We've got a parcel and meal-delivery operator who wants a powered leg exoskeleton for couriers who walk the last stretch, upstairs included. The machine has to take a 50 kg load on the back past the wearer to the ground, while walking, on stairs and when squatting to pick the load up. The usual load is a hard case 500 wide, 320 deep and 365 mm high, often with a soft box on top, and sometimes just soft bags. They'll own and repair the machines themselves, so their mechanic must be able to change worn drive parts and electronics with hand tools. They don't want a store full of different spares.

Couriers share machines. Hip to knee runs from 380 to 430 mm, knee to floor in work shoes from 490 to 550, and hips are 330 to 380 mm broad over clothing. Knees need to bend 105°, and hips 80° forward and 20° back. It has to get through a 750 mm door, and hands must swing freely. Keep it under 20 kg without cargo. It works outdoors in rain and up to 40 °C. They want five hours from a removable 48 V pack; reckon on 85 W average. If the power goes, the wearer must still be able to walk. I want a stop button in reach of the right hand, and one stuck contact mustn't keep the motors alive.

We'd build about 100 a year, and parts plus labour should stay near 12,000 euros each. We're a small machining and sheet-metal shop that also assembles robots. There's no money for moulds at that volume, and two fitters do all the assembly, so they need to build and try things on the bench before the whole machine comes together.

**Design reasoning**

**What 50 kg behind the back does to a hip**

The load weighs 490 N. With the machine's own 17.2 kg, one standing leg carries about 490 + 169 = 659 N. The weight is the easy part; the lever is what matters. The case must stand behind the wearer, the frame and the battery. With the back frame leaning 9° forward, the case's centre lies 319 mm behind the hip axis. That makes 490 × 0.319 = 156 N m, and frame and pack add about 7 N m (5.8 kg at 129 mm). So one hip needs 163 N m on one leg, and each needs 82 N m on two.

The lean is part of the rating. With the frame plumb, the centre moves back to about 378 mm and the case alone asks 185 N m.

For the knee I estimate 75 N m in a squat and 102 on a stair.

**Which joints earn a motor**

Springs alone would be cheap and light, but a 170 mm stair takes 490 × 0.17 = 83 J of new energy a step, and a spring only returns what was put in. Hips and knees are therefore driven.

Driving the hip's sideways roll too would add two more reducers and motors, about 0.6 kg a side before any housing, and would strain the price. Roll gets a free hinge with a polyurethane buffer instead. On one leg I estimate 125 N m there. The buffer sits 27.5 mm from the hinge, so it takes 4.5 kN on 25 × 36 mm, or 5 MPa. A 100 N gas spring 81 mm from the hinge draws the leg outward with 8 N m.

The ankle is a bought M10 ball joint. A steel finger in a window of the strap bracket keeps the foot from spinning.

**Getting the hip torque without a wide hip**

A size 20 strain wave set averages 64 N m, less than the 82 of plain standing. Size 25 averages 140 and repeats 229. At 160 to 1, with 65% efficiency, the 0.58 N m motor would give only 60 N m. A 20-to-30-tooth belt stage makes the ratio 240:

- Hip: 0.58 × 240 × 0.65 = 90 N m rated, limited to 215 at peak, 187°/s.
- Knee, size 20 at 100 to 1 with the same pulleys: 0.42 × 150 × 0.75 = 47 N m rated, 107 at peak, 300°/s.

The belt also lets the motor lie beside the reducer. Stacked on it, the hip motor's 40 mm housing would stand out where the hands swing. Here it sits behind the waist, at the top of an arm that is needed anyway to reach the back frame.

Each output turns in one 40 × 65 × 10 crossed roller bearing, which takes tilting as well as thrust. Eight M6 screws, tightened to 14 kN each, hold the hip's flexspline: 8 × 14 kN × 0.15 × 15 mm = 252 N m, above the 215 peak. At 12 kN they would hold only 216. A lug in an arc slot ends the travel 2° beyond the controller's limit. There is no brake, so an unpowered leg isn't locked.

**From shelf to floor**

The shelf is 3 mm 5052 sheet, the back frame 2 mm. The shelf's front and rear edges are folded down, because soft bags load the middle of the deck where a hard case bears on the sides. Two pelvic blocks and a 40 mm flanged tube join the frame to the hip arms' width sliders. Each arm is a hollow 6061 beam, closed to a box by a 2 mm screwed lid so that it resists twist.

The hip's torque crosses the roll hinge through two bushes 41 mm apart: 163 / 0.041 = 4.0 kN each. With weight and buffer load that comes to about 4.8 kN, or 40 MPa on a bush's 10 × 12 mm. Hip hub and thigh link are 7075, since the load comes and goes with every step. The foot plate is 8 mm 7075, pocketed from below, and stops at the ball of the foot so that the forefoot can bend.

**One machine, many couriers**

Hip width slides in clamped eyes. The thigh sets in 10 mm steps by a sprung plunger, then a screwed clamp takes the load. The shank has a detent pin. Ranges are 360 to 440 mm from hip to knee and 482 to 572 mm from knee axis to floor. The second must cover the courier's own knee height plus 18.5 mm of sole, plate and footbed.

**A hundred a year, and no moulds**

There are 17 different nylon pieces, mostly covers and boxes. Moulding would mean 17 tools for one to four hundred pieces a year each, so they are printed in PA12 powder. That allows bosses, caps and drain openings in one piece.

Hubs, arms, links and the knee chassis are milled, with round pocket corners for the cutter. Frames, guards, flat lids and brackets are laser-cut, and bent where they need it. Shafts and tubes are turned. Reducers, motors, bearings, belts, the ball joint, gas spring, pack and buckles are bought. Hip and knee share output bearing, retainer, seal, pulleys, motor lid, encoders and driver board, and the hubs, links and clamps fit either side. That serves both the price and the spares store.

**Power, stop and rain**

A 645 Wh pack at 85 W gives 7.6 hours from a full charge. It lies 222 mm wide between the frame's flanges, since a deeper one would push the case further back. The main supply passes a transistor pair and a relay in series, and the stop button has a separate contact for each. It sits on the waist belt under the right hand.

A chain of three sleeved looms serves each leg's drives: into the hip arm, across the hip under a printed shell, then by loops to thigh box and knee. A thin lead runs on to the foot board. Drives have lip seals, O-rings and foam gaskets. The electronics bay has a sealed roof and opens only through its floor.

**Bench first, then the body**

Motors are closed as units, then the drives, then a whole leg with its looms, which is tried through its one plug. The legs slide into the pelvic blocks, then the back frame follows with its boards and straps already on, and after it the shelf.

Belts go on with both pulleys while the motor carrier stands 1.5 mm inward, and are tightened by drawing it out. Hand tools reach the belts, and the drivers once the motor is lifted out. The arm lid is bedded in sealant, which must be renewed. A whole leg can come off at the six screws between hip arm and width slider; the slider itself comes out only with the back frame off, because its key lies behind it.

**Check against the brief**

- 50 kg, standing: at the 9° lean the hip drives have 82 of 90 N m on two legs, too close on an assumed efficiency and at 40 °C to count as met with this motor, and 163 of 215 on one, which the motor can hold only briefly. The ankles are free, so the wearer must keep the balance. In standing, the hip drives slowly lean the frame forward when the insoles show weight on the heels, which is to be tried with the wearer on a safety line. With the frame plumb, the case's 185 N m and 10 from frame and pack make 195 on one leg. The limit of 215 is a tenth above that, where 190 would fall short. Standing so for long is missed: on two legs each hip needs 98, above the 90 rated, until the motor grows as below.
- 50 kg, walking and stairs: missed by calculation for walking upright, the rest to be tested. Walking without leaning into the load asks an estimated 107 N m rms, above the 90 rated, so the driver will cut back when the winding's thermistor shows too much heat. The motor stack must grow from 20 to 28 mm, for 90 × 28 / 20 = 126, with the arm's motor pocket 8 mm deeper and a 15 A plug in place of the 10.5 A one. The plug's room on the driver board and the way of its leads out of the motor have to be worked out first. The driver's heat at that current is to be tested too. The knee has 102 of 107 on a stair, which is thin for an estimate. That torque must be worked out from a measured climb before release; above 107 the knee needs a size 25 set and a wider housing.
- Squat: to be tested. The wearer adds the machine's own weight in deep bends.
- Load sizes: met for the case, which overhangs the shelf by 72 mm at the rear and must be lashed. A soft box on top isn't tied down in the model yet: it needs a second strap, through the slots in the shelf's sides, which is to be tried. Soft bags are to be tested: with 50 kg of them I estimate up to 97 MPa in the shelf's rear corners, where the sheet yields at 193. Steps add to that, and 2 mm sheet would start from 97 × 3/2 = 145.
- Mass under 20 kg: not shown yet. The estimate is 17.2 kg, but the finished machine may come nearer 19.2, so the first one must be weighed. The longer hip motors asked for here add about 0.2 kg. On top of 19.2 kg that makes 19.4, so the limit is at risk. If the scales show more than 20, hip arms and knee chassis must be milled thinner.
- Body sizes: met, with 314 to 394 mm between hip pads and the leg ranges above.
- Joint travel: met at the knee, 120°. At the hip it is met with the 9° lean, 85° forward and 29° back from plumb, and with the frame upright, 94° forward and 20° back. The stop lug is set for the upright frame: turned 5° the other way, it would leave only 15° back there.
- 750 mm door: met, 650 mm over the yokes at the widest setting with legs plumb. Hand swing is missed: the motors lie behind the waist, but yokes and thigh guards stand nearly 300 mm out from the middle, about where hands hang. A torsion spring at the roll hinge, whose wire and seat have to be worked out, must replace the gas spring, so that the yokes can go and the guards end at the thigh box. That leaves drives and boxes up to 276 mm out as drawn, 304 at the widest setting, and a mock-up must show whether hands clear them.
- Five hours at 48 V: met by calculation, with the 85 W still to be tested. The pack is charged to just 4.1 V a cell to leave room for braking energy. That takes about a tenth and leaves 0.9 × 645 / 85 = 6.8 hours. A 430 Wh pack, with two cells abreast in place of three, would leave 4.6.
- Walking without power: to be tested against gear drag. Nothing holds the load at rest, so it comes onto the wearer and the hips' stops. The standing leg's drives then brake as generators, fed by the sinking load, so that it goes down slowly and the wearer can set it off and walk on. That is to be tried under a hoist, on stairs too.
- Stop button: within reach on the belt, with two contacts for two switches in series; to be tested with each contact held closed in turn.
- Rain and 40 °C: to be tested. The loom's grommet at the low end of the arm is shielded but not tight; if water gets past it, a cable gland must take its place.
- Repair by hand tools and few spares: met for belts, driver boards and complete motors, with the sealant and dismantling noted above. Missed for the reducers: a bonded encoder rod runs through the input shaft, and its bond must be broken before the gears come out. The rod must be screwed in instead, for which a thread in the flange and a grip for a driver beside the magnet have to be worked out.
- 12,000 euros: not costed. Unpowered roll and ankle, shared drive parts and the absence of moulds serve it.

The ankle finger is a guide. It begins to damage its bracket at an estimated 7 N m and won't hold a wearer who forces the foot round. That stays open: the window in the 3 mm aluminium bracket needs a steel rim, and rim, finger and the finger's clamping are to be sized for the torque of a wearer turning on one foot.

**Open points**

The model that follows doesn't have the longer hip motor with its plug, the torsion spring, the screwed encoder rod, the second load strap or the steel rim of the ankle window yet.

- Release waits for the trials of slow sinking without power and of balance, for the knee's torque from a measured climb, and for the hip motor.
- The rest, and a costing, must be done before the series.

design.py (build123d, millimetres) builds the pieces and their assembly, and ends with product, the parts list, where each made piece names the folder of its shop programs. Part 1 of 5:

FILE: design.py
"""Powered load-carrying leg exoskeleton: driven hips and knees, sprung hip roll, ball ankles, 50 kg on the back."""
import math
from collections import defaultdict
from contextlib import contextmanager
from typing import NamedTuple

from build123d import *


# A link's frame: Z along its drive's axis, outward from the hub's inner face (heights _U); X up the link.
# side is 1 on the left leg, where +Y points forward, and -1 on the right.
SIDES = {1: "left", -1: "right"}

# ---- the stride, degrees
HIP_FLEX, HIP_ROLL, KNEE_FLEX = {1: -18, -1: 22}, {1: -8, -1: 1}, {1: 5, -1: 27}
TOE_OUT = {1: 25, -1: 15}
LEAN = 9  # of the back frame
ARM_TILT = 48  # of the hip arms from upright

# ---- ranges from the straight, plumb leg
HIP_RANGE, ROLL_RANGE, KNEE_RANGE = (-20 - LEAN, 85), (-10, 25), (0, 120)
WIDTH_RANGE, THIGH_RANGE, SHANK_RANGE = (-12, 28), (360, 440), (375, 465)
ANKLE_TILT, ANKLE_TURN = 20, {1: (-38.5, 24.5), -1: (-36.5, 27.5)}
OVERTRAVEL = 2  # from the controller's limit to the hard stop

# ---- skeleton
HIP_X, ANKLE_Z = 190, 107  # inner face of the hip hub; ankle ball over the sole
THIGH, SHANK = 380, 465
ROLL_X, ROLL_U = -86, 15  # roll hinge under the hip

# ---- the drives of hips and knees, alike but for reducer and motor
DRIVE_D, NOSE_D = 84, 80
HIP_D = 90  # the hip's barrel and hub, a wall round its circular spline
HUB_T, SKIRT_U, SKIRT_WALL, BARREL_U, BARREL_TOP = 7, 16.5, 1.5, 17, 48
RETAINER_U, ROLLER_U, FLANGE_U = 7.5, 11, 13
SHOULDER_D, CUP_ROOM_D, RETAINER_PCD, HUB_PCD = 48, 56, 72, 32
RELIEF_D, RELIEF_U = 79, (24, 38.5)  # groove that lightens the barrel
HIP_CUP_ROOM_D, HIP_RELIEF_D, HIP_RELIEF_U = 67, 86, (RELIEF_U[0], 40)
HIP_SEAT_TOP, HIP_LEAD_IN = 62, 1.5  # the spline's bore opens in a cone of this length, for the O-ring
HIP_COVER_U, HIP_COVER_WEB_U, HIP_O_RING = 60.5, 59.2, 82  # top of the gear cover's rim and of its web; bore of its O-ring
HUB_POCKET, HUB_POCKET_ANGLE, HUB_BACK_POCKET = (15, 35, 9), 106, (20, 1)  # beside the hip's stop slot: width, radius, half angle; in its spine: diameter, floor
ROLLER_SHIM, HUB_THREAD = 0.3, 13  # at the hip; the shim is picked so that the screws pinch the inner ring by 0.02
DECK_U = 63.5  # top of gear cover and motor carrier
BEARING_U, PILOT_BEARING_U = 57.5, 24.5
COVER_FLOOR_U = 55
PULLEY_U, PULLEY_FACE, PULLEY_FLANGE, SET_SCREW_U, SHAFT_END_U = 63.8, 9.6, 1, 68, 71.5
PULLEY_TOP = PULLEY_U + PULLEY_FACE + 2 * PULLEY_FLANGE
BELT_PITCH, BELT_W, MOTOR_TEETH, INPUT_TEETH = 3, 9, 20, 30  # HTD 3M
HIP_BELT_TEETH, KNEE_BELT_TEETH = 165, 112
BELT_TRAVEL = (-1.5, 1)  # of a motor carrier: in to slip belt and pulleys on, out to tighten the longest belt
REDUCTION = {"Hip": 160, "Knee": 100}
RATINGS = {"Hip": {"rated": 90, "peak": 215, "speed": 187}, "Knee": {"rated": 47, "peak": 107, "speed": 300}}  # at the joint: N m, and degrees a second
LUG_R, LUG_W, LUG_ANGLE, LUG_U, LUG_SLOT_U = 35, 9.6, 6, 2, 1.5  # the hard stop
BEARING_SHIM, END_PLAY = 0.5, 0.03  # the shim is picked from 0.3 to 0.7 to leave the input shaft this play
ROD_BORE, HUB_FLOOR_U, SHOULDER_R = 3.6, 3, 2
HIP_SPINE_U, KNEE_SPINE_U, SPINE_HALF = -8, -3, 22  # the rib on a hub's inner face, which carries the roll moment
ENCODER_POSTS, ENCODER_U, ENCODER_T, ENCODER_BOARD = [(-20, 0), (20, 0)], 77.5, 1, (-23.5, 32, -8, 8)
CAP_POSTS, CAP_U, CAP_WALL, CAP_SEAT_U, SEAL_WASHER = [(0, 22), (0, -22)], 82, 1.6, 77.5, (3.1, 9, 1)
GASKET_T, GASKET_SET = 3, 2  # closed-cell foam, free and under its cover
CAN_D, CAN_U, LID_U, LID_PCD, STATOR_U, LEADS_U = 58, 32, 29, 54, 38.5, 54.5  # at the knee; the hip's longer motor reaches further down
CAN_WAIST_D, CAN_WAIST_U = 54, 51
CARRIER_VENT = (12.6, 17.5, 11)  # width, radius, half angle
CARRIER_SCREWS = [(x, y) for x in (-38, -27) for y in (-23, 23)]
DRIVER_L, DRIVER_W, BOARD_T, TRAY_T = 100, 36, 1.6, 3
DRIVER_HOLES = [(x, y) for x in (3.5, 96.5) for y in (-14.5, 14.5)]
HEAT_PAD_X, HEAT_PAD_W, HEAT_PAD_T = 76, 20, 3.5  # under the hip driver's transistors; its free thickness
GLAND_H, GLAND_WALL, GLAND_HOLE, LOOM_D, LEAD_D = 19, 3, 16.2, 5.5, 2.8  # a loom's plug passes the gland's hole and nut

# ---- hip arm
ARM_HALF, ARM_TOP, ARM_WALL, MOTOR_BARREL_D, ARM_END_U, FLARE_U = 23, 75, 3, 65, -7, 46
RIM_HALF, COLLAR_D, ARM_LID_T = 27, HIP_D - 1, 2  # the bright band along the arm's outer edge runs on under the hip cap
ARM_LID_TOP = ARM_TOP + ARM_LID_T
ARM_LID_SCREWS = [(x, y) for x in (42, 50, 62, 85, 108, 131, 146, 154) for y in (-23.5, 23.5)]
NOSE_X, STRIP_X = (36, 58), 105  # the wedge that ends the black hip cap; where the black belt cover begins
ARM_DRIVER_X, ARM_DRIVER_U = 76, 25.5
ARM_GLAND, ARM_EXIT_X, ARM_EXIT_D, ARM_CLIP_X, LOOM_POST_H = (100, 52.5), 64, 14, 48, 20
SHELL_U, SHELL_END, SHELL_SEAT_U, SHELL_SCREWS = (-18, -16), 85, 10, [(79, -8), (79, 8)]
WINDOW, SERVICE_PLATE, SERVICE_SCREWS = (104, 134, 27, 41), (90, 139, 19, 46), [(96, 25), (96, 40)]
SLIDER_PCD = 48

# ---- yoke and thigh
TAB_HALF, YOKE_HALF, RECESS_HALF, KNUCKLE_R, ROLL_PIN_D, STOP_GAP = 24, 12, 10.8, 11, 10, 11.5
KNUCKLE_HALF = 14  # inside the fork; the hip's torque passes through the ends of its bore
BUSH_OD, BUSH_L, BUSH_FLANGE, BUSH_WALL = 12, 12, 18, 1  # flanged composite bushes in the fork's ears, seats 12 H7
FORK_HALF, EARS_HALF = KNUCKLE_HALF + BUSH_WALL + 0.1, KNUCKLE_HALF + BUSH_L
YOKE_SCREWS, HUB_CLIP, HUB_CLIP_ANGLE = [(-59, -6), (-59, 6)], (-50, 6), 60
YOKE_HOLLOW, YOKE_FLOOR_X = (-9, 9, 32, 90), -59  # a channel in the yoke's underside
STRUT_TOP, STRUT_FOOT, STRUT_PIN_D, SPACER_L = (-41, 97), (-209, 95), 6, 26
ROLL_PIN, STRUT_PIN = (ROLL_PIN_D, 2 * (FORK_HALF + BUSH_L - BUSH_WALL) + 0.5, 8, 1), (STRUT_PIN_D, 2 * RECESS_HALF + 0.1, 5, 0.7)  # diameter, grip, groove, clip
PIN_FIT = -0.03
LINK_U, TONGUE_HALF, TONGUE_END = (0, 14), 18, -316  # 85 MPa in the tongue on one leg
TONGUE_PLAY, STOP_GROOVE_U, LINK_FLANGE_U = 0.04, 4.5, 8
HEEL_HALF, HEEL_POCKET_R = 18, 2  # the hub's heel lies in a pocket of the thigh link, whose floor is filleted
BUFFER_X, BUFFER_U, BUFFER_T, BUFFER_SEAT, BUFFER_ROOM, BUFFER_TOUCH = (-126, -101), 6.5, 12, 2.5, 1.5, -6
GUARD_X, GUARD_WEB_END, GUARD_TOP, GUARD_HALF, GUARD_T = (-218, -135), -194, 103, 35.5, 1.5
BOX_TOP, BOX_GLAND_IN, BOX_GLAND_OUT = 81, (-15, 62), (-177, 62)
THIGH_POSTS, THIGH_POST_H = [(x, y) for x in (-185, -144) for y in (-20, 20)], 6
BOX_LID_SCREWS = [(x, y) for x in (-189.5, -139.5) for y in (-29.5, 29.5)]
GUARD_SCREW = (-154, 74)
UPPER_STRAP_X, STRAP_POST_L, STRAP_PITCH = -145, 19.5, 24
UPPER_STRAP_SCREWS = [(UPPER_STRAP_X, way * STRAP_PITCH / 2) for way in (-1, 1)]

# ---- knee unit
CHASSIS_HALF, CHASSIS_U, CHASSIS_END, KNEE_COVER_TOP, KNEE_RIM_U = 33, (12, 61), 164, 86, 71
KNEE_DRIVER_X, KNEE_DRIVER_U, KNEE_LEDGE_U, KNEE_RIM_BORE, KNEE_NECK = 47, 23, 22.5, (69, 75), 21
NECK_R, NECK_STEP_X, NECK_ROOT_R = 14, 39, 5  # the neck's blend into the barrel; its step beside the gear cover, with a round root
KNEE_GLAND, LEAD_EXIT, LEAD_EXIT_D, LEAD_POST, LEAD_POST_H = (70, 49.5), (77, 24), 7, (53, 25), 15
KEYS_U, KEYS_X, KEYPAD_X, KEYPAD_LEAD_X = 50, (130, 112), (72, 140), 78
CLAMP_X, CLAMP_U, CLAMP_SCREWS, THIGH_STOP_X = (86, 196), -8, [(x, y) for x in (94, 134, 156) for y in (-24.5, 24.5)], 132
CLAMP_HALF, CLAMP_HEAD_U, CUFF_T = 30, 2, 2
CLAMP_FOOT_X, CLAMP_GAP, CLAMP_WALL = 101, 0.5, 5  # only its foot bears on the chassis
INDEX_AT, INDEX_HOLE, INDEX_DEPTH, INDEX_SEAT = (145, 5.5), 4.2, 4.5, 33.5  # the plunger that sets the thigh's length
CUFF_X, CUFF_SIZE, CUFF_H = 92, (142, 150), 72
CUFF_SCREWS = [(CUFF_X, way * STRAP_PITCH / 2) for way in (-1, 1)]

# ---- shank
SHANK_U, SOCKET_W, SOCKET_X, TUBE_D, TUBE_BORE, TUBE_END = 18, 36, (-72, -46), 30, 25, -208
SOCKET_SCREW_X, LOCK_X, LOCK_STEP, LOCK_HOLE = -61, -152, 10, 6.2
SLIDER_X, SLIDER_BORE, ROD_D, BALL_SHANK = (-136, -254, -278), 17, 18, 42
ROD_HOLLOW, ROD_HOLLOW_END = 13, -308
GUIDE_X, GUIDE_W, GUIDE_FLOOR = -157, 3.2, 9.5  # screw and blind groove that keep the slider in the tube and its holes in line

# ---- foot: x outward from the ankle ball, y to the heel
FOOT_X, FOOT_W, HEEL_Y, TOE_Y = -84, 112, 76, -214
SOLE_T, FOOT_PLATE_T, BRACKET_T, INSOLE_T, FOOTBED_T = 4, 8, 3, 0.5, 6
FOOT_SKIN, WING_R = 1.5, 25  # over the plate's pockets; where its wing joins the sole strip
PLATE_Z = SOLE_T + FOOT_PLATE_T
POST_Z = PLATE_Z + BRACKET_T
BALL_Y, TAB_Y, TAB_FOOT = -125, (-18, 44), 23  # the plate ends at the ball of the foot; the inner strap tab
BLOCK_X, BLOCK_Y, BLOCK_TOP = (-25, 54), (-42, 58), 76
STUD_DROP, POST_PCD, POST_BORE = 27, 28, (12, 36)
TOE_STRAP_Y, FOOT_STRAP_Z = -150, 42
BLOCK_SCREWS, BLOCK_SCREW_Z = [(10, -35), (46, -34), (-19, 51), (46, 50)], PLATE_Z - 3
FOOT_BOARD, FOOT_POSTS, FOOT_POST_H = (21, 50, -28, 36), [(25, -24), (46, -24), (25, 32), (46, 32)], 25  # above puddles
ANKLE_LAMP, ANKLE_GROMMET = (33, 14), (17, 30)
FINGER_X, FINGER_Z, FINGER_HALF, FINGER_TOE_OUT, FINGER_WINDOW = (-40, -17.5), -7, 4, 20, (-23.5, 23.5, -25.5, 8)  # the ankle's stop in turn
FINGER_WINDOW_D = 52  # the window's lower edge runs round the ball, within the finger's reach at every tilt

# ---- back frame: origin on the axis of the hip motors, z up the back
FRAME_HALF, FRAME_T, FRAME_Y, FRAME_Z, FLANGE_Z, EAR_HALF = 130, 2, (-32, 42), (-30, 396), (31, 346), 170
WEB_Y = FRAME_Y[0] + FRAME_T
PELVIS_W, PELVIS_TOP, SLIDER_D, SLIDER_L, WIDTH_BORE = 34, 48, 36, 116, 30
KEY_X = FRAME_HALF - PELVIS_W / 2
BEAM_HALF = FRAME_HALF - PELVIS_W
BEAM_D, BEAM_BORE, BEAM_FLANGE, BEAM_SPIGOT, BEAM_R, BEAM_PCD, BEAM_GRIP = 40, 37, (59, 8), 1.5, 3, 50, 17
FRAME_SCREWS, SHELF_SCREWS = [(-15, 40), (13, 40), (31, 40)], [(53, 36), (53, 4)]
SHELF_T, SHELF_Y = 3, (43, 290)
SHELF_LIP_H, SHELF_LIP_OUT, SHELF_LIP_HALF, SHELF_RELIEF_R = 14, 8, (118, 125), 2  # the lips stand out beyond the side flanges; the front one ends between the pelvic blocks
LASHING_Z = 250
BATTERY, BATTERY_Z, VOLTS = (222, 52, 152), 232, 48
DOCK_SCREWS = [(x, z) for x in (-119, 119) for z in (245, 330)]
BAY_Z = (54, 216)
BAY_SCREWS = [(32, 64), (32, 206)]
POWER_BOARD, POWER_AT = (120, 76), (0, 104)
MAIN_BOARD, MAIN_AT = (70, 50), (62, 180)
BAY_POST_H = 8
RESISTOR_AT, RESISTOR_SCREWS = (14, 155), [(-20, -10.7), (20, 10.7)]  # on the right flange, away from the wearer
SWITCH_AT, LEG_SOCKET, SOCKET_H, LEG_PLUG_L = (14, 160), (12, 82), 4, 46
STOP_LEAD_AT, STOP_CLIP_AT = (-114, 66), (-100, 104)

# ---- harness
WEB_T, PAD_T, BUCKLE_BAR, BUCKLE_SPAN, WASHER_T = 1.5, 5, 5, 44, 0.8
SHOULDER_TOP, SHOULDER_ROLL = (122, 368), 4.5
SHOULDER_PATH = [(-32, 0, 0), (-32, 88, 70), (-128, 118, 70), (-200, 78, 90), (-238, -30, 110), (-33.5, -338, 30), (-33.5, -382, 0)]
CHEST_ANGLE, CHEST_BUCKLE_X = 35, -42  # round the last bend but one of the shoulder strap
WAIST_Z, WAIST_SIZE, WAIST_H, WAIST_BUCKLE_X = 5, (316, 214), 116, -42
CUFF_U, UPPER_STRAP_U = (u - STRAP_POST_L - WEB_T for u in (CLAMP_U, LINK_U[0]))
UPPER_STRAP_SIZE, THIGH_PAD_T, STRAP_WASHER = (156, 170), 8, (5.3, 10, 1)
SHOULDER_BUCKLE = 150  # down the straight under the arm
POD_ANGLE, POD_HALF, POD_H, POD_WALL, POD_RIVET_ANGLE, POD_EXIT = 228, 17, 36, 2, 16.5, (9, 7)  # the stop button on the belt
POD_SCREWS = {way: (-way * 10, 7) for way in (-1, 1)}

CLEAR = {2: 2.4, 2.5: 2.9, 3: 3.4, 4: 4.5, 5: 5.5, 6: 6.6}  # ISO 273
PITCH = {2: 0.4, 2.5: 0.45, 3: 0.5, 4: 0.7, 5: 0.8, 6: 1, 10: 1.5}
REAMED = {3: 3.02, 4: 4.02, 6: 6.02}  # for dowels, which are set with retaining compound
PILOT = 2.3  # for 2.9 mm screws in nylon
LEAD_IN = 0.4
NIP = 0.3  # left open beside a clamped ring, so that the screws bear on the narrowest ring in the deepest seat


def belt_centres(teeth):
    """Distance between the pulleys of a belt with so many teeth."""
    spare = (teeth - (MOTOR_TEETH + INPUT_TEETH) / 2) * BELT_PITCH / 4
    return spare + math.sqrt(spare**2 - ((INPUT_TEETH - MOTOR_TEETH) * BELT_PITCH / math.pi) ** 2 / 8)


ARM, KNEE_MOTOR_X = belt_centres(HIP_BELT_TEETH), belt_centres(KNEE_BELT_TEETH)


def leg_frames(side, hip_z):
    hip = Location(Plane((side * HIP_X, 0, hip_z), (0, 0, 1), (side, 0, 0)))
    hub = hip * Rot(0, 0, -side * HIP_FLEX[side])
    thigh = hub * Pos(ROLL_X, 0, ROLL_U) * Rot(0, HIP_ROLL[side], 0) * Pos(-ROLL_X, 0, -ROLL_U)
    knee = thigh * Pos(-THIGH, 0, 0)
    return hip * Rot(0, 0, -side * ARM_TILT), hub, thigh, knee, knee * Rot(0, 0, side * KNEE_FLEX[side])


ANKLE = Pos(-SHANK, 0, SHANK_U)
HIP_Z = ANKLE_Z - (leg_frames(-1, 0)[4] * ANKLE).position.Z
BACK = Pos(0, 0, HIP_Z) * Rot(-ARM_TILT, 0, 0) * Pos(0, 0, ARM) * Rot(ARM_TILT + LEAN, 0, 0)


# ================================================================ sketches and features
XZ = Plane((0, 0, 0), (1, 0, 0), (0, -1, 0))  # sketch in x and z, depth along -y
YZ = Plane.YZ


def polar(r, angle, about=(0, 0)):
    return about[0] + r * math.cos(math.radians(angle)), about[1] + r * math.sin(math.radians(angle))


def bolt_circle(pcd, count, first=0, about=(0, 0)):
    return [polar(pcd / 2, first + 360 * k / count, about) for k in range(count)]


def corners(size, inset, about=(0, 0)):
    return [(about[0] + a * (size[0] / 2 - inset), about[1] + b * (size[1] / 2 - inset)) for a in (-1, 1) for b in (-1, 1)]


def discs(d, *spots):
    with BuildSketch() as sketch:
        with Locations(*(spots or [(0, 0)])):
            Circle(d / 2)
    return sketch.sketch


def outline(*points):
    """A polygon of corners (x, y) or (x, y, radius)."""
    if sum(a[0] * b[1] - a[1] * b[0] for a, b in zip(points, points[1:] + points[:1])) < 0:
        points = points[::-1]
    with BuildSketch() as sketch:
        Polygon(*[p[:2] for p in points], align=None)
        for x, y, r in (p for p in points if len(p) > 2 and p[2]):
            fillet(sketch.vertices().sort_by_distance((x, y, 0))[0], r)
    return sketch.sketch


def mirrored(*half):
    """An outline that is symmetric about x."""
    return outline(*half, *[(p[0], -p[1], *p[2:]) for p in half[::-1] if p[1]])


def oblong(x0, x1, y0, y1, r=0):
    return outline((x0, y0, r), (x1, y0, r), (x1, y1, r), (x0, y1, r))


def slot(width, a, b):
    with BuildSketch() as sketch:
        with Locations(((a[0] + b[0]) / 2, (a[1] + b[1]) / 2)):
            SlotCenterToCenter(math.dist(a, b), width, rotation=math.degrees(math.atan2(b[1] - a[1], b[0] - a[0])))
    return sketch.sketch


def arc_slot(width, r, half):
    with BuildSketch() as sketch:
        SlotArc(Edge.make_three_point_arc(*[polar(r, a) for a in (-half, 0, half)]), width)
    return sketch.sketch


def hexagon(flats):
    with BuildSketch() as sketch:
        RegularPolygon(flats / 2, 6, major_radius=False)
    return sketch.sketch


def blended(shape, r, *near):
    """The sketch with a radius at the corners nearest to these points."""
    with BuildSketch() as sketch:
        add(shape)
        for x, y in near:
            fillet(sketch.vertices().sort_by_distance((x, y, 0))[0], r)
    return sketch.sketch


def pad(sketch, z0, z1, plane=Plane.XY, mode=Mode.ADD):
    extrude(plane.offset(z0) * sketch, amount=z1 - z0, dir=plane.z_dir, mode=mode)


def cut(sketch, z0, z1, plane=Plane.XY):
    pad(sketch, z0, z1, plane, Mode.SUBTRACT)


def lofted(*sections, mode=Mode.ADD):
    loft([(Plane.XY.offset(z) * sketch).face() for z, sketch in sections], ruled=True, mode=mode)


def turned(*profile, at=Location(), mode=Mode.ADD):
    """Revolves a profile of (diameter, z) or (diameter, z, radius)."""
    face = (XZ * outline(*[(d / 2, *rest) for d, *rest in profile])).face()
    add(at * Solid.revolve(face, 360, Axis.Z), mode=mode)


def bored(*profile, spots=((0, 0),), plane=Plane.XY):
    """A stepped hole of (diameter, z) at each spot."""
    ends = [(0, p[1]) for p in (profile[-1], profile[0]) if p[0]]
    tool = Solid.revolve((XZ * outline(*[(d / 2, z) for d, z in (*profile, *ends)])).face(), 360, Axis.Z)
    add([Location(plane) * Pos(*spot) * tool for spot in spots], mode=Mode.SUBTRACT)


def tapped(d, spots, z, depth, plane=Plane.XY):
    """Blind threads from the face at z; a negative depth goes down. The tap drill runs on past the thread."""
    core, way = round(d - PITCH[d], 2), math.copysign(1, depth)
    end = z + depth + way * 2 * PITCH[d]
    bored((d, z), (d, z + depth), (core, z + depth), (core, end), (0, end + way * core / 2 * math.tan(math.radians(20))), spots=spots, plane=plane)


def moves_along(path):
    """Start, heading and moves (a length, or a radius and a turn to the left) along corners (x, y, radius)."""
    ways = [math.degrees(math.atan2(b[1] - a[1], b[0] - a[0])) for a, b in zip(path, path[1:])]
    turns = [0, *[(b - a + 180) % 360 - 180 for a, b in zip(ways, ways[1:])], 0]
    back = [p[2] * math.tan(math.radians(abs(t) / 2)) if t else 0 for p, t in zip(path, turns)]
    moves = []
    for k in range(len(ways)):
        moves += [math.dist(path[k][:2], path[k + 1][:2]) - back[k] - back[k + 1]] + ([(path[k + 1][2], turns[k + 1])] if turns[k + 1] else [])
    return path[0][:2], ways[0], moves


def end_of(start, heading, moves):
    """The frame at the end of these moves, x along the path."""
    at = Pos(*start) * Rot(0, 0, heading)
    for move in moves:
        r = math.copysign(*move) if isinstance(move, tuple) else 0
        at *= Pos(0, r) * Rot(0, 0, move[1]) * Pos(0, -r) if r else Pos(move, 0)
    return at


def band(start, heading, moves, near, far):
    """The section of a bent sheet or strap that lies from near to far on the left of a path."""
    edges, ends = [], []
    for off in (near, far):
        at, way = polar(off, heading + 90, start), heading
        first = at
        for move in moves:
            if isinstance(move, tuple):
                left = math.copysign(1, move[1])
                r = move[0] - left * off
                centre = polar(r, way + 90 * left, at)
                middle, to = (polar(r, way - 90 * left + move[1] * part, centre) for part in (0.5, 1))
                edges.append(Edge.make_three_point_arc(at, middle, to))
                way += move[1]
            else:
                to = polar(move, way, at)
                edges.append(Edge.make_line(at, to))
            at = to
        ends.append((first, at))
    return Sketch([Face(Wire.combine(edges + [Edge.make_line(a, b) for a, b in zip(*ends)])[0])])


def folded(t, *path):
    """Section of a sheet, by the corners of its outside; every bend turns left, with an inside radius of one thickness."""
    return band(*moves_along([(x, y, 2 * t) for x, y in path]), 0, t)


# ================================================================ bought units
class Reducer(NamedTuple):
    """A high-torque strain wave cup set by its data sheet, and its heights in the drive."""
    size: int
    average: int  # largest average torque, N m
    peak: int  # repeated peak torque, N m
    grams: tuple  # circular spline, flexspline, wave generator
    od: float  # circular spline outer diameter, h7
    width: float  # circular spline width
    pcd: float  # its bolt circle
    screw: int  # its screws, class 12.9
    hole: float  # its screw holes
    pd: float  # pitch diameter of the teeth
    cup: float  # from the circular spline to the output face
    boss: float  # output boss diameter
    bore: float  # output boss bore, H7
    boss_pcd: float  # output bolt circle
    boss_screw: int  # output screws, class 12.9
    hub: float  # input hub diameter
    hub_out: float  # how far the input hub stands out of the circular spline
    shaft: float  # input shaft bore, H7
    key: float  # keyway width
    keyway: float  # keyway depth in the hub
    set_screw: int  # set screws in the hub, two at 90 degrees
    flex_u: float  # the output face
    hub_in_cup: bool  # the wave generator is turned over, which shortens the drive

    @property
    def spline_u(self):
        return self.flex_u + self.cup

    @property
    def spline_top(self):
        return self.spline_u + self.width

    @property
    def boss_top(self):
        return self.flex_u + 7 * CUP_WALL * self.pd

    @property
    def generator_u(self):
        return (self.spline_u - self.hub_out, self.spline_top) if self.hub_in_cup else (self.spline_u, self.spline_top + self.hub_out)

    @property
    def screws(self):
        return bolt_circle(self.pcd, GEAR_N)

    @property
    def boss_screws(self):
        return bolt_circle(self.boss_pcd, GEAR_BN)


GEAR_N, GEAR_BN, CUP_WALL = 12, 8, 0.012  # screws of the circular spline and of the output; the cup's wall, in pitch diameters
HIP_GEAR = Reducer(size=25, average=140, peak=229, grams=(210, 84, 126), od=85, width=10, pcd=75, screw=4, hole=4.5, pd=63.5, cup=21.8, boss=40, bore=20, boss_pcd=30, boss_screw=6,
                   hub=25.1, hub_out=5.2, shaft=11, key=4, keyway=1.8, set_screw=4, flex_u=24.7, hub_in_cup=True)
KNEE_GEAR = Reducer(size=20, average=64, peak=107, grams=(130, 56, 84), od=70, width=7.5, pcd=62, screw=3, hole=3.5, pd=50.8, cup=21.3, boss=32, bore=16, boss_pcd=24, boss_screw=5,
                    hub=20.9, hub_out=4.7, shaft=9, key=3, keyway=1.4, set_screw=3, flex_u=23.5, hub_in_cup=False)
GEARS = {"Hip": HIP_GEAR, "Knee": KNEE_GEAR}
MOTOR_OD = 50  # stator's outer diameter
MOTOR_STACK = {"Hip": 20, "Knee": 14}  # length of the lamination stack
MOTOR_DROP = {kind: stack - MOTOR_STACK["Knee"] for kind, stack in MOTOR_STACK.items()}  # both stacks end at one height
STATOR_TOP = STATOR_U + MOTOR_STACK["Knee"]
MOTOR_END = 4  # height of each end winding
MOTOR_TORQUE = {"Hip": (0.58, 1.7), "Knee": (0.42, 1.2)}  # rated and peak, N m
MOTOR_GAP_D = 35  # stator's inner diameter
MOTOR_GAP = 0.6  # air gap between rotor and stator
MOTOR_BORE = 26  # rotor's bore
MOTOR_RIM = 1.6  # bare rim on the stack's end faces, outside the windings
MOTOR_SLOTS = 18  # stator slots
MOTOR_POLES = 20  # rotor poles
ROLLER_D = 40  # bore
ROLLER_OD = 65  # outer diameter
ROLLER_B = 10  # width
ROLLER_PITCH = 52.0  # rollers' circle
ROLLER_ROLLER = 3.8  # roller diameter, about
ROLLER_SEAM = 65  # diameter at which the split shows
PLUNGER_D = 8  # body's thread
PLUNGER_PITCH = 1  # thread pitch, fine
PLUNGER_PIN = 4  # pin diameter, hardened
PLUNGER_TRAVEL = 4  # the pin stands out by, and draws back by
PLUNGER_THREAD = 15  # thread length under the hexagon
PLUNGER_AF = 10  # hexagon across flats
PLUNGER_HEX = 5  # hexagon height
PLUNGER_KNOB = (18, 17)  # knob diameter and height


def make_gear_circular_spline(gear):
    with BuildPart() as ring:
        Cylinder(gear.od / 2, gear.width, align=(Align.CENTER, Align.CENTER, Align.MIN))
        chamfer(ring.edges().filter_by(GeomType.CIRCLE), 0.01 * gear.od)
        Hole(0.501 * gear.pd)  # the fine teeth (0.2 to 1 mm high) are drawn as smooth faces
        with PolarLocations(gear.pcd / 2, GEAR_N):
            Hole(gear.hole / 2)
    return ring.part


def make_gear_flexspline(gear):
    r, t = 0.4965 * gear.pd, CUP_WALL * gear.pd  # outside radius and wall of the cup
    low, b = -gear.cup, gear.boss / 2
    with BuildPart() as cup:
        with BuildSketch(Plane.XZ):
            with BuildLine():
                Polyline((0, low), (b, low), (b, low + t / 2), (r - 4 * t, low + t / 2), (r - t / 2, low + 4 * t), (r - t / 2, -t), (r, 0), (r, gear.width),
                         (r - 1.5 * t, gear.width), (r - 1.5 * t, -t), (r - 1.5 * t, low + 4.5 * t), (r - 4.5 * t, low + 1.5 * t), (b, low + 1.5 * t), (b, low + 7 * t), (0, low + 7 * t), close=True)
            make_face()
        revolve(axis=Axis.Z)
        Hole(gear.bore / 2)
        with PolarLocations(gear.boss_pcd / 2, GEAR_BN):
            Hole(CLEAR[gear.boss_screw] / 2)
    return cup.part


def make_gear_wave_generator(gear):
    ball, mid = 0.07 * gear.pd, 0.41 * gear.pd  # balls of the thin bearing and their circle; its ellipse (a few tenths) isn't drawn
    up, top, screw_z = (Align.CENTER, Align.CENTER, Align.MAX), gear.width + gear.hub_out, gear.width + gear.hub_out / 2
    with BuildPart() as plug:
        with Locations((0, 0, gear.width - 0.3)):
            Cylinder(0.475 * gear.pd, gear.width - 0.3, align=up)
        with BuildSketch(Plane.XY.offset(gear.width)):  # gap between the races, where the balls show
            Circle(mid + 0.4 * ball)
            Circle(mid - 0.4 * ball, mode=Mode.SUBTRACT)
        extrude(amount=-gear.width / 2, mode=Mode.SUBTRACT)
        with Locations((0, 0, gear.width / 2)):
            with PolarLocations(mid, 23):
                Sphere(ball / 2)
        with Locations((0, 0, top)):
            Cylinder(gear.hub / 2, top, align=up)
            Hole(gear.shaft / 2)
            with Locations((0, gear.shaft / 4 + gear.keyway / 2, 0)):
                Box(gear.key, gear.shaft / 2 + gear.keyway, 3 * top, mode=Mode.SUBTRACT)
        with Locations(Location((0, -gear.hub / 4, screw_z), (90, 0, 0)), Location((gear.hub / 4, 0, screw_z), (0, 90, 0))):
            Cylinder(gear.set_screw / 2, gear.hub / 2, mode=Mode.SUBTRACT)
    return plug.part


def make_motor_stack(kind):
    length = MOTOR_STACK[kind]
    with BuildPart() as stack:
        with Locations((0, 0, length / 2)):
            Cylinder(MOTOR_OD / 2, length)
            Cylinder(MOTOR_GAP_D / 2, length, mode=Mode.SUBTRACT)
        with Locations((0, 0, length / 2)):
            with PolarLocations(MOTOR_GAP_D / 2, MOTOR_SLOTS):
                Box(2.4, 1.2, length, mode=Mode.SUBTRACT)  # slot mouths between the teeth
    return stack.part


def make_motor_windings(kind):
    length, tall = MOTOR_STACK[kind], MOTOR_END
    outer, inner = MOTOR_OD / 2 - MOTOR_RIM, MOTOR_GAP_D / 2 + 1.3
    with BuildPart() as windings:
        for z in (-tall / 2, length + tall / 2):
            with Locations((0, 0, z)):
                Cylinder(outer, tall)
                Cylinder(inner, tall, mode=Mode.SUBTRACT)
        ends = windings.edges().filter_by(GeomType.CIRCLE).group_by(Axis.Z)
        chamfer(ends[0] + ends[-1], tall * 0.3)
        for z in (-tall, length + tall):
            with Locations((0, 0, z)):
                with PolarLocations((outer + inner) / 2, MOTOR_SLOTS):
                    Box(outer - inner + 2, 0.5 + MOTOR_OD / 150, tall * 1.5, mode=Mode.SUBTRACT)  # between the coils
    return windings.part


def make_motor_rotor(kind):
    length, outer = MOTOR_STACK[kind], MOTOR_GAP_D / 2 - MOTOR_GAP
    with BuildPart() as rotor:
        with Locations((0, 0, length / 2)):
            Cylinder(outer, length + 4)  # the magnets stand 2 mm out at each end
            Cylinder(MOTOR_BORE / 2, length + 4, mode=Mode.SUBTRACT)
            with PolarLocations(outer, MOTOR_POLES):
                Box((outer - MOTOR_BORE / 2) * 1.1, 0.5, length + 4, mode=Mode.SUBTRACT)  # between the magnets
    return rotor.part


def make_roller_outer_ring():
    p, h, c = ROLLER_PITCH / 2, ROLLER_ROLLER * 0.707, ROLLER_B / 2
    with BuildPart() as ring:
        with BuildSketch(Plane.XZ):
            with BuildLine():  # the V is the rollers' track
                Polyline((p + 0.25, 0), (ROLLER_OD / 2, 0), (ROLLER_OD / 2, ROLLER_B), (p + 0.25, ROLLER_B), (p + 0.25, c + h), (p + 0.25 + h, c), (p + 0.25, c - h), close=True)
            make_face()
        revolve(axis=Axis.Z)
        chamfer(ring.edges().filter_by(GeomType.CIRCLE).group_by(SortBy.RADIUS)[-1], ROLLER_B * 0.05)
        with BuildSketch(Plane.XZ):  # the seam between its halves
            with Locations((ROLLER_SEAM / 2, c)):
                Rectangle(0.8, ROLLER_B * 0.04)
        revolve(axis=Axis.Z, mode=Mode.SUBTRACT)
    return ring.part


def make_roller_inner_ring():
    p, h, c = ROLLER_PITCH / 2, ROLLER_ROLLER * 0.707, ROLLER_B / 2
    with BuildPart() as ring:
        with BuildSketch(Plane.XZ):
            with BuildLine():  # the row of crossed rollers is drawn as one ridge on this ring
                Polyline((ROLLER_D / 2, 0), (p - 0.25, 0), (p - 0.25, c - h), (p, c - h), (p + h, c), (p, c + h), (p - 0.25, c + h), (p - 0.25, ROLLER_B), (ROLLER_D / 2, ROLLER_B), close=True)
            make_face()
        revolve(axis=Axis.Z)
        chamfer(ring.edges().filter_by(GeomType.CIRCLE).group_by(SortBy.RADIUS)[0], ROLLER_B * 0.05)
    return ring.part


def make_plunger_body():
    bore = PLUNGER_PIN + 0.06
    with BuildPart() as body:
        turned((bore, 0), (PLUNGER_D, 0), (PLUNGER_D, 0.6 - PLUNGER_THREAD), (PLUNGER_D - 1.2, -PLUNGER_THREAD), (bore, -PLUNGER_THREAD))
        pad(hexagon(PLUNGER_AF) - discs(bore), 0, PLUNGER_HEX)
    return body.part


def make_plunger_pin():
    tip, low, (d, h) = -PLUNGER_THREAD - PLUNGER_TRAVEL, PLUNGER_HEX, PLUNGER_KNOB
    with BuildPart() as pin:
        turned((0, tip), (PLUNGER_PIN - 0.6, tip), (PLUNGER_PIN, tip + 0.3), (PLUNGER_PIN, low), (11, low), (11, low + 6), (d, low + 10), (d, low + 13), (d - 6, low + h - 1), (0, low + h))
    return pin.part


# ================================================================ the drive
HUB_HOLES = bolt_circle(HUB_PCD, 8, 22.5)
HUB_DOWELS, HUB_SCREWS = HUB_HOLES[::4], [p for k, p in enumerate(HUB_HOLES) if k % 4]
ROLLER_TOP, FLEX_WASHER_T, SHIM_T = ROLLER_U + ROLLER_B, 2, 0.5
PILOT_FLOOR_U, FLANGE_RECESS_U = PILOT_BEARING_U - BEARING_SHIM - END_PLAY, PILOT_BEARING_U - 1
HIP_STOP = sum(HIP_RANGE) / 2  # at mid travel the stop lug lies opposite the driven link
HIP_STOP_ANGLE, KNEE_STOP_ANGLE = ARM_TILT - HIP_STOP, sum(KNEE_RANGE) / 2


def stop_pins(angle=0):
    return [polar(RETAINER_PCD / 2, angle + a) for a in (-LUG_ANGLE, LUG_ANGLE)]


def drive_barrel(d):
    pad(discs(NOSE_D), ROLLER_U + NIP, BARREL_U)
    pad(discs(d), BARREL_U, BARREL_TOP)


def drive_seats(gear, stop_angle, cup_room, seat_top, lead_in, mouth, relief_d, relief_u):
    """Seats of the crossed roller bearing (65 H7) and the circular spline (85 H7 at the hip, 70 H7 at the knee), and their screws."""
    cut(discs(mouth), seat_top, CAP_U)
    bored((ROLLER_OD + 2 * LEAD_IN, ROLLER_U), (ROLLER_OD, ROLLER_U + LEAD_IN), (ROLLER_OD, ROLLER_TOP), (CUP_ROOM_D, ROLLER_TOP), (CUP_ROOM_D, relief_u[1]))
    bored((cup_room, relief_u[0]), (cup_room, gear.spline_u), (gear.od, gear.spline_u), (gear.od, seat_top - lead_in), (gear.od + 2 * LEAD_IN, seat_top))
    cut(discs(relief_d), *relief_u)
    cut(discs(gear.screw, *gear.screws), relief_u[1], gear.spline_u)
    tapped(3, bolt_circle(RETAINER_PCD, 8, stop_angle + 22.5), ROLLER_U, 8)
    cut(discs(REAMED[4], *stop_pins(stop_angle)), ROLLER_U, relief_u[0] + 1)


def hub_seats(travel, d, pilot_top):
    """The skirt's hollow, the seal's shoulder, the pilot in the output bearing and the stop slot."""
    hollow = d - 2 * SKIRT_WALL
    turned((hollow, SKIRT_U), (hollow, HUB_T), (SHOULDER_D, HUB_T, SHOULDER_R), (SHOULDER_D, ROLLER_U - LEAD_IN), (SHOULDER_D - 2 * LEAD_IN, ROLLER_U), (ROLLER_D - 0.04, ROLLER_U),
           (ROLLER_D - 0.04, pilot_top - LEAD_IN), (ROLLER_D - 0.04 - 2 * LEAD_IN, pilot_top), (0, pilot_top), (0, SKIRT_U), mode=Mode.SUBTRACT)
    cut(arc_slot(LUG_W + 0.4, LUG_R, (travel[1] - travel[0]) / 2 + OVERTRAVEL + LUG_ANGLE), LUG_SLOT_U, HUB_T)
    cut(discs(20), HUB_FLOOR_U, FLANGE_U)


def flange_body(gear, lip_u, face_d, seat):
    """Fills the roller bearing, centres the flexspline and its washer, and seats a 686 bearing on its shim."""
    pilot_top, floor = PILOT_BEARING_U + seat, PILOT_FLOOR_U
    turned((REAMED[3], FLANGE_U), (ROLLER_D - 2 * LEAD_IN, FLANGE_U), (ROLLER_D, FLANGE_U + LEAD_IN), (ROLLER_D, lip_u), (SHOULDER_D, lip_u), (SHOULDER_D, gear.flex_u - 0.8),
           (face_d + 2, gear.flex_u - 0.8), (face_d, gear.flex_u), (gear.bore, gear.flex_u), (gear.bore, pilot_top - 0.3), (gear.bore - 0.6, pilot_top),
           (13.6, pilot_top), (13, pilot_top - 0.3), (13, floor), (10, floor), (10, FLANGE_RECESS_U), (REAMED[3], FLANGE_RECESS_U))


def make_output_flange():
    """The knee's: flexspline and hub are each screwed to it."""
    gear = KNEE_GEAR
    with BuildPart() as flange:
        flange_body(gear, ROLLER_TOP, 38, 5)
        cut(discs(4, *HUB_SCREWS) + discs(REAMED[4], *HUB_DOWELS), FLANGE_U, gear.flex_u)
        cut(discs(gear.boss_screw, *gear.boss_screws), FLANGE_U, gear.flex_u)
    return flange.part


def make_hip_output_flange():
    """The flexspline's screws pass through it into the hub, and clamp it between the two."""
    gear = HIP_GEAR
    with BuildPart() as flange:
        flange_body(gear, ROLLER_TOP + ROLLER_SHIM, gear.boss, 7)
        cut(discs(CLEAR[gear.boss_screw], *gear.boss_screws), FLANGE_U, gear.flex_u)
    return flange.part


def make_bearing_retainer():
    """Its lug runs in the hub's slot and ends the travel: 110 MPa under the tipped load. Two pins tie it to the housing."""
    with BuildPart() as ring:
        turned((CUP_ROOM_D, RETAINER_U + 0.3), (CUP_ROOM_D + 0.6, RETAINER_U), (NOSE_D, RETAINER_U), (NOSE_D, ROLLER_U), (CUP_ROOM_D, ROLLER_U))
        bored((6.8, RETAINER_U), (CLEAR[3], RETAINER_U + 1.7), (CLEAR[3], ROLLER_U), spots=bolt_circle(RETAINER_PCD, 8, 22.5))
        pad(arc_slot(LUG_W, LUG_R, LUG_ANGLE), LUG_U, RETAINER_U)
        cut(discs(REAMED[4], *stop_pins()), LUG_U, ROLLER_U)
    return ring.part


def flex_washer(gear):
    return gear.bore + 0.4, gear.boss, FLEX_WASHER_T


def make_flexspline_washer(gear):
    bore, outside, t = flex_washer(gear)
    with BuildPart() as washer:
        pad(discs(outside) - discs(bore), 0, t)
        cut(discs(CLEAR[gear.boss_screw], *gear.boss_screws), 0, t)
    return washer.part


def pulley_flat():
    cut(oblong(3.5, 5, -4, 4), SET_SCREW_U - 2.5, SET_SCREW_U + 2.5)


KEY_U, KEY_L, KEY_DEPTH = 50, 8, {3: 1.8, 4: 2.5}  # DIN 6885 A; its depth in the shaft, by its width


def key_outline(gear):
    return slot(gear.key, (0, KEY_U - (KEY_L - gear.key) / 2), (0, KEY_U + (KEY_L - gear.key) / 2))


def key_floor(gear):
    return gear.shaft / 2 - KEY_DEPTH[gear.key]


def make_input_shaft(gear):
    """Bearing seats k5; the wave generator lies on the collar."""
    (low, top), collar = gear.generator_u, gear.shaft + 3
    with BuildPart() as shaft:
        turned((ROD_BORE, PILOT_BEARING_U), (5.4, PILOT_BEARING_U), (6, PILOT_BEARING_U + 0.3), (6, PILOT_BEARING_U + 5), (8, PILOT_BEARING_U + 5), (8, low - 4), (collar, low - 2), (collar, low),
               (gear.shaft, low), (gear.shaft, top - 0.3), (gear.shaft - 0.6, top), (8, top), (8, SHAFT_END_U - LEAD_IN), (8 - 2 * LEAD_IN, SHAFT_END_U), (ROD_BORE, SHAFT_END_U))
        cut(key_outline(gear), key_floor(gear), gear.shaft, YZ)
        pulley_flat()
    return shaft.part


def magnet_cup(d):
    return [(d, PULLEY_TOP - 0.3), (d - 0.6, PULLEY_TOP), (6.05, PULLEY_TOP), (6.05, PULLEY_TOP - 2.5), (0, PULLEY_TOP - 2.5)]


def make_encoder_rod():
    """Brings the output's angle up through the input shaft. It is bonded in the flange's reamed hole, and stands on the hub's floor."""
    with BuildPart() as rod:
        turned((0, HUB_FLOOR_U), (2.4, HUB_FLOOR_U), (3, HUB_FLOOR_U + 0.3), (3, SHAFT_END_U + 0.4), (7.6, SHAFT_END_U + 0.4), *magnet_cup(7.6))
    return rod.part


def make_motor_shaft(kind):
    """Bearing seats k5; the rotor is bonded against the collar."""
    end, low, high = LID_U + 2 - MOTOR_DROP[kind], STATOR_U - 2 - MOTOR_DROP[kind], STATOR_TOP + 2
    with BuildPart() as shaft:
        turned((0, end), (7.2, end), (8, end + 0.4), (8, end + 5), (10.4, end + 5), (10.4, low + 3), (MOTOR_BORE - 1, low + 3), (MOTOR_BORE - 0.03, low + 3.5), (MOTOR_BORE - 0.03, high),
               (29, high), (29, high + 1.5), (10.4, high + 1.5), (10.4, BEARING_U), (8, BEARING_U), *magnet_cup(8))
        cut(discs(5, *bolt_circle(18, 8)), low, high + 1.5)
        pulley_flat()
    return shaft.part


def deck_seats():
    """Seat of a 688 bearing, and the threads for the encoder posts."""
    bored((16 + 2 * LEAD_IN, BEARING_U), (16, BEARING_U + LEAD_IN), (16, BEARING_U + 5), (13.5, BEARING_U + 5), (13.5, DECK_U))
    cut(discs(2.5, *ENCODER_POSTS), KNEE_GEAR.spline_top + 1, DECK_U)


def bridge_outline():
    return outline(*[(*polar(math.hypot(x, y), 90 * k + math.degrees(math.atan2(y, x))), r) for k in range(4) for x, y, r in ((25.5, -3.5, 3), (25.5, 3.5, 3), (9, 9, 6))])

def make_knee_gear_cover():
    """Centres on the circular spline and is screwed down with it. It steps in, rises round the belt and has a ledge for the gasket."""
    gear, top, d, bridge = KNEE_GEAR, KNEE_RIM_U, DRIVE_D, bridge_outline()
    mouth, roof = discs(KNEE_RIM_BORE[1]) + oblong(0, DRIVE_D, -KNEE_NECK, KNEE_NECK), gear.spline_top + 1
    with BuildPart() as cover:
        turned((gear.od + 4, BARREL_TOP + NIP), (d, BARREL_TOP + NIP), (d, 56), (d - 4, 58), (d - 4, top - 1), (d - 6, top), (0, top), (0, BEARING_U), (24, BEARING_U), (24, roof), (54, roof),
               (54, gear.spline_top), (gear.od, gear.spline_top), (gear.od, BARREL_TOP + 1.2), (gear.od + 4, BARREL_TOP + 1.2))  # rebate for a 70 x 1.5 O-ring
        cut(discs(KNEE_RIM_BORE[0]) - bridge, COVER_FLOOR_U, top)
        cut(mouth - bridge, CHASSIS_U[1], top)
        cut(mouth, DECK_U, top)
        deck_seats()
        cut(discs(3, *CAP_POSTS), roof, DECK_U)
        cut(discs(CLEAR[gear.screw], *gear.screws), gear.spline_top, COVER_FLOOR_U)
    return cover.part


def make_hip_gear_cover():
    """Centres in the circular spline's bore, on which its O-ring seals, and is screwed down with the spline."""
    gear, bridge = HIP_GEAR, bridge_outline()
    low, d, neck = gear.spline_top, gear.od - 0.03, gear.od - 2.4
    with BuildPart() as cover:
        turned((HIP_CUP_ROOM_D, low), (neck, low), (neck, low + 2), (d, low + 2), (d, DECK_U), (0, DECK_U), (0, BEARING_U), (HIP_CUP_ROOM_D, BEARING_U))  # rebate for an 82 x 1.5 O-ring
        cut(discs(HIP_D) - bridge, HIP_COVER_U, DECK_U)
        cut(discs(HIP_CUP_ROOM_D) - bridge, HIP_COVER_WEB_U, DECK_U)
        deck_seats()
        cut(discs(3, *CAP_POSTS), BEARING_U, DECK_U)
        cut(discs(CLEAR[gear.screw], *gear.screws), low, HIP_COVER_U)
    return cover.part


def travelling(d, x, y=0, way=1):
    """What a disc sweeps as the motor carrier slides; way is -1 as seen from the carrier."""
    return slot(d, *[(x + way * s, y) for s in BELT_TRAVEL])


def make_motor_carrier(kind):
    """Holds the stator, and slides in four slots to tighten the belt. The lid is screwed to its four ribs."""
    low, screws = CAN_U - MOTOR_DROP[kind], bolt_circle(LID_PCD, 4, 45)
    with BuildPart() as carrier:
        pad(blended(discs(CAN_WAIST_D) + discs(CAN_D - LID_PCD, *screws), 6.5, *bolt_circle(CAN_WAIST_D, 4, 41), *bolt_circle(CAN_WAIST_D, 4, 49)), low, CAN_WAIST_U)
        pad(discs(CAN_D), CAN_WAIST_U, BEARING_U)
        pad(discs(CAN_D) + mirrored((0, CAN_D / 2), (-20, CAN_D / 2, 10), (-42.5, 26.5, 2), (-42.5, 18, 2), (-30, 18, 7)), BEARING_U, DECK_U)
        bored((MOTOR_OD + 0.05 + 2 * LEAD_IN, low), (MOTOR_OD + 0.05, low + LEAD_IN), (MOTOR_OD + 0.05, STATOR_TOP), (MOTOR_OD - 1.2, STATOR_TOP), (MOTOR_OD - 1.2, BEARING_U))
        deck_seats()
        cut(discs(3, *CAP_POSTS) + [Rot(0, 0, angle) * arc_slot(*CARRIER_VENT) for angle in range(45, 360, 90)], BEARING_U, DECK_U)
        for x, y in CARRIER_SCREWS:
            cut(travelling(CLEAR[3], x, y, -1), BEARING_U, DECK_U)
        tapped(2, screws, low, 6)
        cut(discs(5, (0, LEADS_U)), -CAN_D / 2, -MOTOR_OD / 2 + 2, YZ)
    return carrier.part


def make_motor_lid():
    with BuildPart() as lid:
        turned((11, LID_U), (CAN_D - 0.6, LID_U), (CAN_D, LID_U + 0.3), (CAN_D, CAN_U), (MOTOR_OD, CAN_U), (MOTOR_OD, CAN_U + 1.1), (MOTOR_OD - 0.8, CAN_U + 1.5), (25, CAN_U + 1.5), (20, LID_U + 7),
               (16.8, LID_U + 7), (16, LID_U + 6.6), (16, LID_U + 1.1), (11, LID_U + 1.1))  # seat of a 688 bearing on its wave washer
        cut(discs(CLEAR[2], *bolt_circle(LID_PCD, 4, 45)), LID_U, CAN_U)
        cut(discs(10, *bolt_circle(37, 8)), LID_U, CAN_U + 2)
    return lid.part


def make_driver_board():
    with BuildPart() as board:
        pad(oblong(0, DRIVER_L, -DRIVER_W / 2, DRIVER_W / 2, 3) - discs(2.7, *DRIVER_HOLES), 0, BOARD_T)
    return board.part


def heat_pad_outline(grow=0):
    half = HEAT_PAD_W / 2 + grow
    return oblong(HEAT_PAD_X - grow, HEAT_PAD_X + HEAT_PAD_W + grow, -half, half)


def make_thermal_pad():
    """Leads the heat of the hip driver's transistors into the arm."""
    with BuildPart() as cushion:
        pad(heat_pad_outline(), -TRAY_T, HEAT_PAD_T - TRAY_T)
    return cushion.part


def make_driver_tray():
    """Nylon between the driver and the housing, with room for the plugs' pins and pegs, and a window for the thermal pad."""
    half = DRIVER_W / 2
    with BuildPart() as tray:
        pad(oblong(0, DRIVER_L, -half, half, 3) - discs(CLEAR[2.5], *DRIVER_HOLES), -TRAY_T, 0)
        for x0, x1 in ((1.5, DRIVER_L / 2 - 1), (DRIVER_L / 2 + 1, DRIVER_L - 1.5)):
            cut(oblong(x0, x1, 1.5 - half, half - 1.5) - discs(7, *DRIVER_HOLES), 0.8 - TRAY_T, 0)
        cut(heat_pad_outline(0.5), -TRAY_T, 0)
    return tray.part


def make_encoder_board():
    with BuildPart() as board:
        pad(oblong(*ENCODER_BOARD, 2) - discs(2.7, *ENCODER_POSTS), 0, ENCODER_T)
    return board.part


def cap_posts(x, top):
    """Over a motor carrier the holes are slots, which follow it as the belt is tightened; the sealing washers cover them."""
    for a, b in CAP_POSTS:
        post, collar, hole, sink = (travelling(d, x + a, b) if x else discs(d, (a, b)) for d in (8, 12, CLEAR[3], SEAL_WASHER[1] + 0.4))
        pad(post, DECK_U, top - 1)
        pad(collar, CAP_SEAT_U - 1.5, top - 1)
        cut(hole, DECK_U, top)
        cut(sink, CAP_SEAT_U, top)


# ================================================================ hip arm
def slider_screws(side):
    return bolt_circle(SLIDER_PCD, 6, side * (ARM_TILT + LEAN + 90), (ARM, 0))


def arm_outline(start):
    return mirrored((start, ARM_HALF), (141, ARM_HALF, 20), (163, MOTOR_BARREL_D / 2, 20), (ARM, MOTOR_BARREL_D / 2)) + discs(MOTOR_BARREL_D, (ARM, 0))


def rim_outline(grow=0, nose=None):
    """The arm's outer edge; with a nose, only its end under the hip cap."""
    half, r, barrel = RIM_HALF + grow, COLLAR_D / 2 + grow, MOTOR_BARREL_D / 2
    beam = mirrored((0, half), (nose, half, 2)) if nose else mirrored((0, half), (150, half, 20), (162.5, barrel, 20), (ARM, barrel)) + discs(MOTOR_BARREL_D, (ARM, 0))
    return blended(discs(2 * r) + beam, 9 - grow, *[(math.sqrt(r**2 - half**2), y) for y in (-half, half)])


def make_hip_arm(side):
    """A hollow beam from the motor barrel behind the waist down to the hip drive; its lid closes it to a box."""
    inner, ribs, room = ARM_HALF - ARM_WALL, ARM_DRIVER_U - TRAY_T, CAN_D / 2 + 0.5
    beam = discs(HIP_D) + oblong(0, ARM, -ARM_HALF, ARM_HALF) + discs(MOTOR_BARREL_D, (ARM, 0))
    with BuildPart() as arm:
        drive_barrel(HIP_D)
        pad(blended(beam, 10, *[(x, y) for x in (39, ARM - 23) for y in (-ARM_HALF, ARM_HALF)]), BARREL_U, DECK_U)
        pad(discs(MOTOR_BARREL_D, (ARM, 0)), ARM_END_U, BARREL_U)
        pad(arm_outline(100), FLARE_U, DECK_U)
        pad(rim_outline(), DECK_U, ARM_TOP)
        drive_seats(HIP_GEAR, side * HIP_STOP_ANGLE, HIP_CUP_ROOM_D, HIP_SEAT_TOP, HIP_LEAD_IN, HIP_GEAR.od + 2 * LEAD_IN, HIP_RELIEF_D, HIP_RELIEF_U)
        cut(oblong(0, 100, -inner, inner), DECK_U, ARM_TOP)
        cut(oblong(HIP_D / 2 + 0.5, ARM, -inner, inner, 8.5), ribs, ARM_TOP)
        cut(mirrored((100, inner), (156, inner, 4), (165.5, room, 8.5), (ARM, room)), BEARING_U, ARM_TOP)
        cut(travelling(2 * room, ARM), BARREL_U + ARM_WALL, ARM_TOP)
        cut(discs(CAN_D, (ARM, 0)), ARM_END_U + 8, ARM_TOP)
        cut(discs(36, (ARM, 0)), ARM_END_U + 2, ARM_TOP)
        for x0, x1 in ((ARM_CLIP_X + 5, ARM_DRIVER_X - 1), (ARM_DRIVER_X + 7, ARM_DRIVER_X + 48.5), (ARM_DRIVER_X + 51.5, ARM_DRIVER_X + HEAT_PAD_X)):  # the ribs between carry the driver's tray and thermal pad
            cut(oblong(x0, x1, -inner, inner, 8.5), BARREL_U + ARM_WALL, ribs)
        cut(discs(2.5, *[(ARM_DRIVER_X + x, y) for x, y in DRIVER_HOLES]), BARREL_U, ribs)
        tapped(3, [(ARM + x, y) for x, y in CARRIER_SCREWS], BEARING_U, -7.5)
        tapped(3, ARM_LID_SCREWS, ARM_TOP, -7.5)
        cut(discs(5, *slider_screws(side)), ARM_END_U, ARM_END_U + 8)
        bored((20 + 2 * LEAD_IN, ARM_END_U), (20, ARM_END_U + LEAD_IN), (20, ARM_END_U + 2), spots=[(ARM, 0)])
        cut(discs(ARM_EXIT_D, (ARM_EXIT_X, 0)) + discs(3, (ARM_CLIP_X, side * CLIP_REACH), *SHELL_SCREWS), BARREL_U, ribs)
        cut(oblong(*WINDOW, 5) + discs(2.5, *SERVICE_SCREWS), -side * inner, -side * ARM_HALF, XZ)
        cut(discs(GLAND_HOLE, ARM_GLAND), side * inner, side * ARM_HALF, XZ)
    return arm.part


def encoder_opening(grow=0):
    return discs(66 + 2 * grow) + oblong(0, 48 + grow, -10 - grow, 10 + grow, 9 + grow)


def motor_cap(inset):
    r = MOTOR_BARREL_D / 2 - inset
    return discs(2 * r, (ARM, 0)) + mirrored((ARM - 52 + inset, r - 12), (ARM, r))


def make_arm_lid():
    """Screwed down on flange sealant, it carries the arm's twist: 76 N m on one leg are 15 N a mm of rim, 2 MPa in the sealant."""
    with BuildPart() as lid:
        pad(rim_outline() - encoder_opening() - discs(MOTOR_BARREL_D - 8, (ARM, 0)) - oblong(ARM - 47, ARM, -10, 10, 3) - discs(CLEAR[3], *ARM_LID_SCREWS), ARM_TOP, ARM_LID_TOP)
    return lid.part


def make_hip_gasket():
    with BuildPart() as gasket:
        pad(encoder_opening(5) - encoder_opening(), ARM_LID_TOP, ARM_LID_TOP + GASKET_T)
    return gasket.part


def make_hip_cap():
    """The black cap over the hip's pulley. It presses its gasket on the lid, and its skirt hangs over the lid's seam."""
    seat, end = ARM_LID_TOP + GASKET_SET, NOSE_X[1]
    with BuildPart() as cap:
        lofted((DECK_U + 0.3, rim_outline(1.5, end)), (seat + 0.5, rim_outline(1.5, end)), (CAP_U, rim_outline(-4, end - 6)))
        cut(rim_outline(0.3, end + 5), DECK_U, ARM_LID_TOP + 0.3)
        cut(rim_outline(-0.3, end - 2), DECK_U, seat)
        cut(outline((NOSE_X[0], DECK_U), (end + 1, DECK_U), (end + 1, ARM_LID_TOP)), -DRIVE_D, DRIVE_D, XZ)
        cut(encoder_opening(), seat, CAP_U - CAP_WALL)
        cap_posts(0, CAP_U)
    return cap.part


def make_belt_cover():
    """The black cap over the motor's pulley and the strip that runs down from it, bonded on the arm's lid."""
    top = ARM_LID_TOP + CAP_WALL
    with BuildPart() as cover:
        pad(motor_cap(0) + mirrored((STRIP_X, 16, 5), (ARM - 50, 19.5)), ARM_LID_TOP, top)
        lofted((top, motor_cap(0)), (CAP_U, motor_cap(2.5)))
        cut(motor_cap(4), ARM_LID_TOP, CAP_U - CAP_WALL)
        cap_posts(ARM, CAP_U)
    return cover.part


def make_service_plate():
    """A bar divides its window."""
    x0, x1, low, high = WINDOW
    with BuildPart() as plate:
        pad(oblong(*SERVICE_PLATE, 3) - discs(CLEAR[2.5], *SERVICE_SCREWS), 0, 1.5)
        for a, b in ((x0, (x0 + x1) / 2), ((x0 + x1) / 2, x1)):
            cut(oblong(a + 1, b - 1, low + 1, high - 1, 4), 0, 1.5)
    return plate.part


def make_status_window():
    with BuildPart() as window:
        pad(oblong(WINDOW[0] + 0.1, WINDOW[1] - 0.1, WINDOW[2] + 0.1, WINDOW[3] - 0.1, 4.9), 0, ARM_WALL)
    return window.part
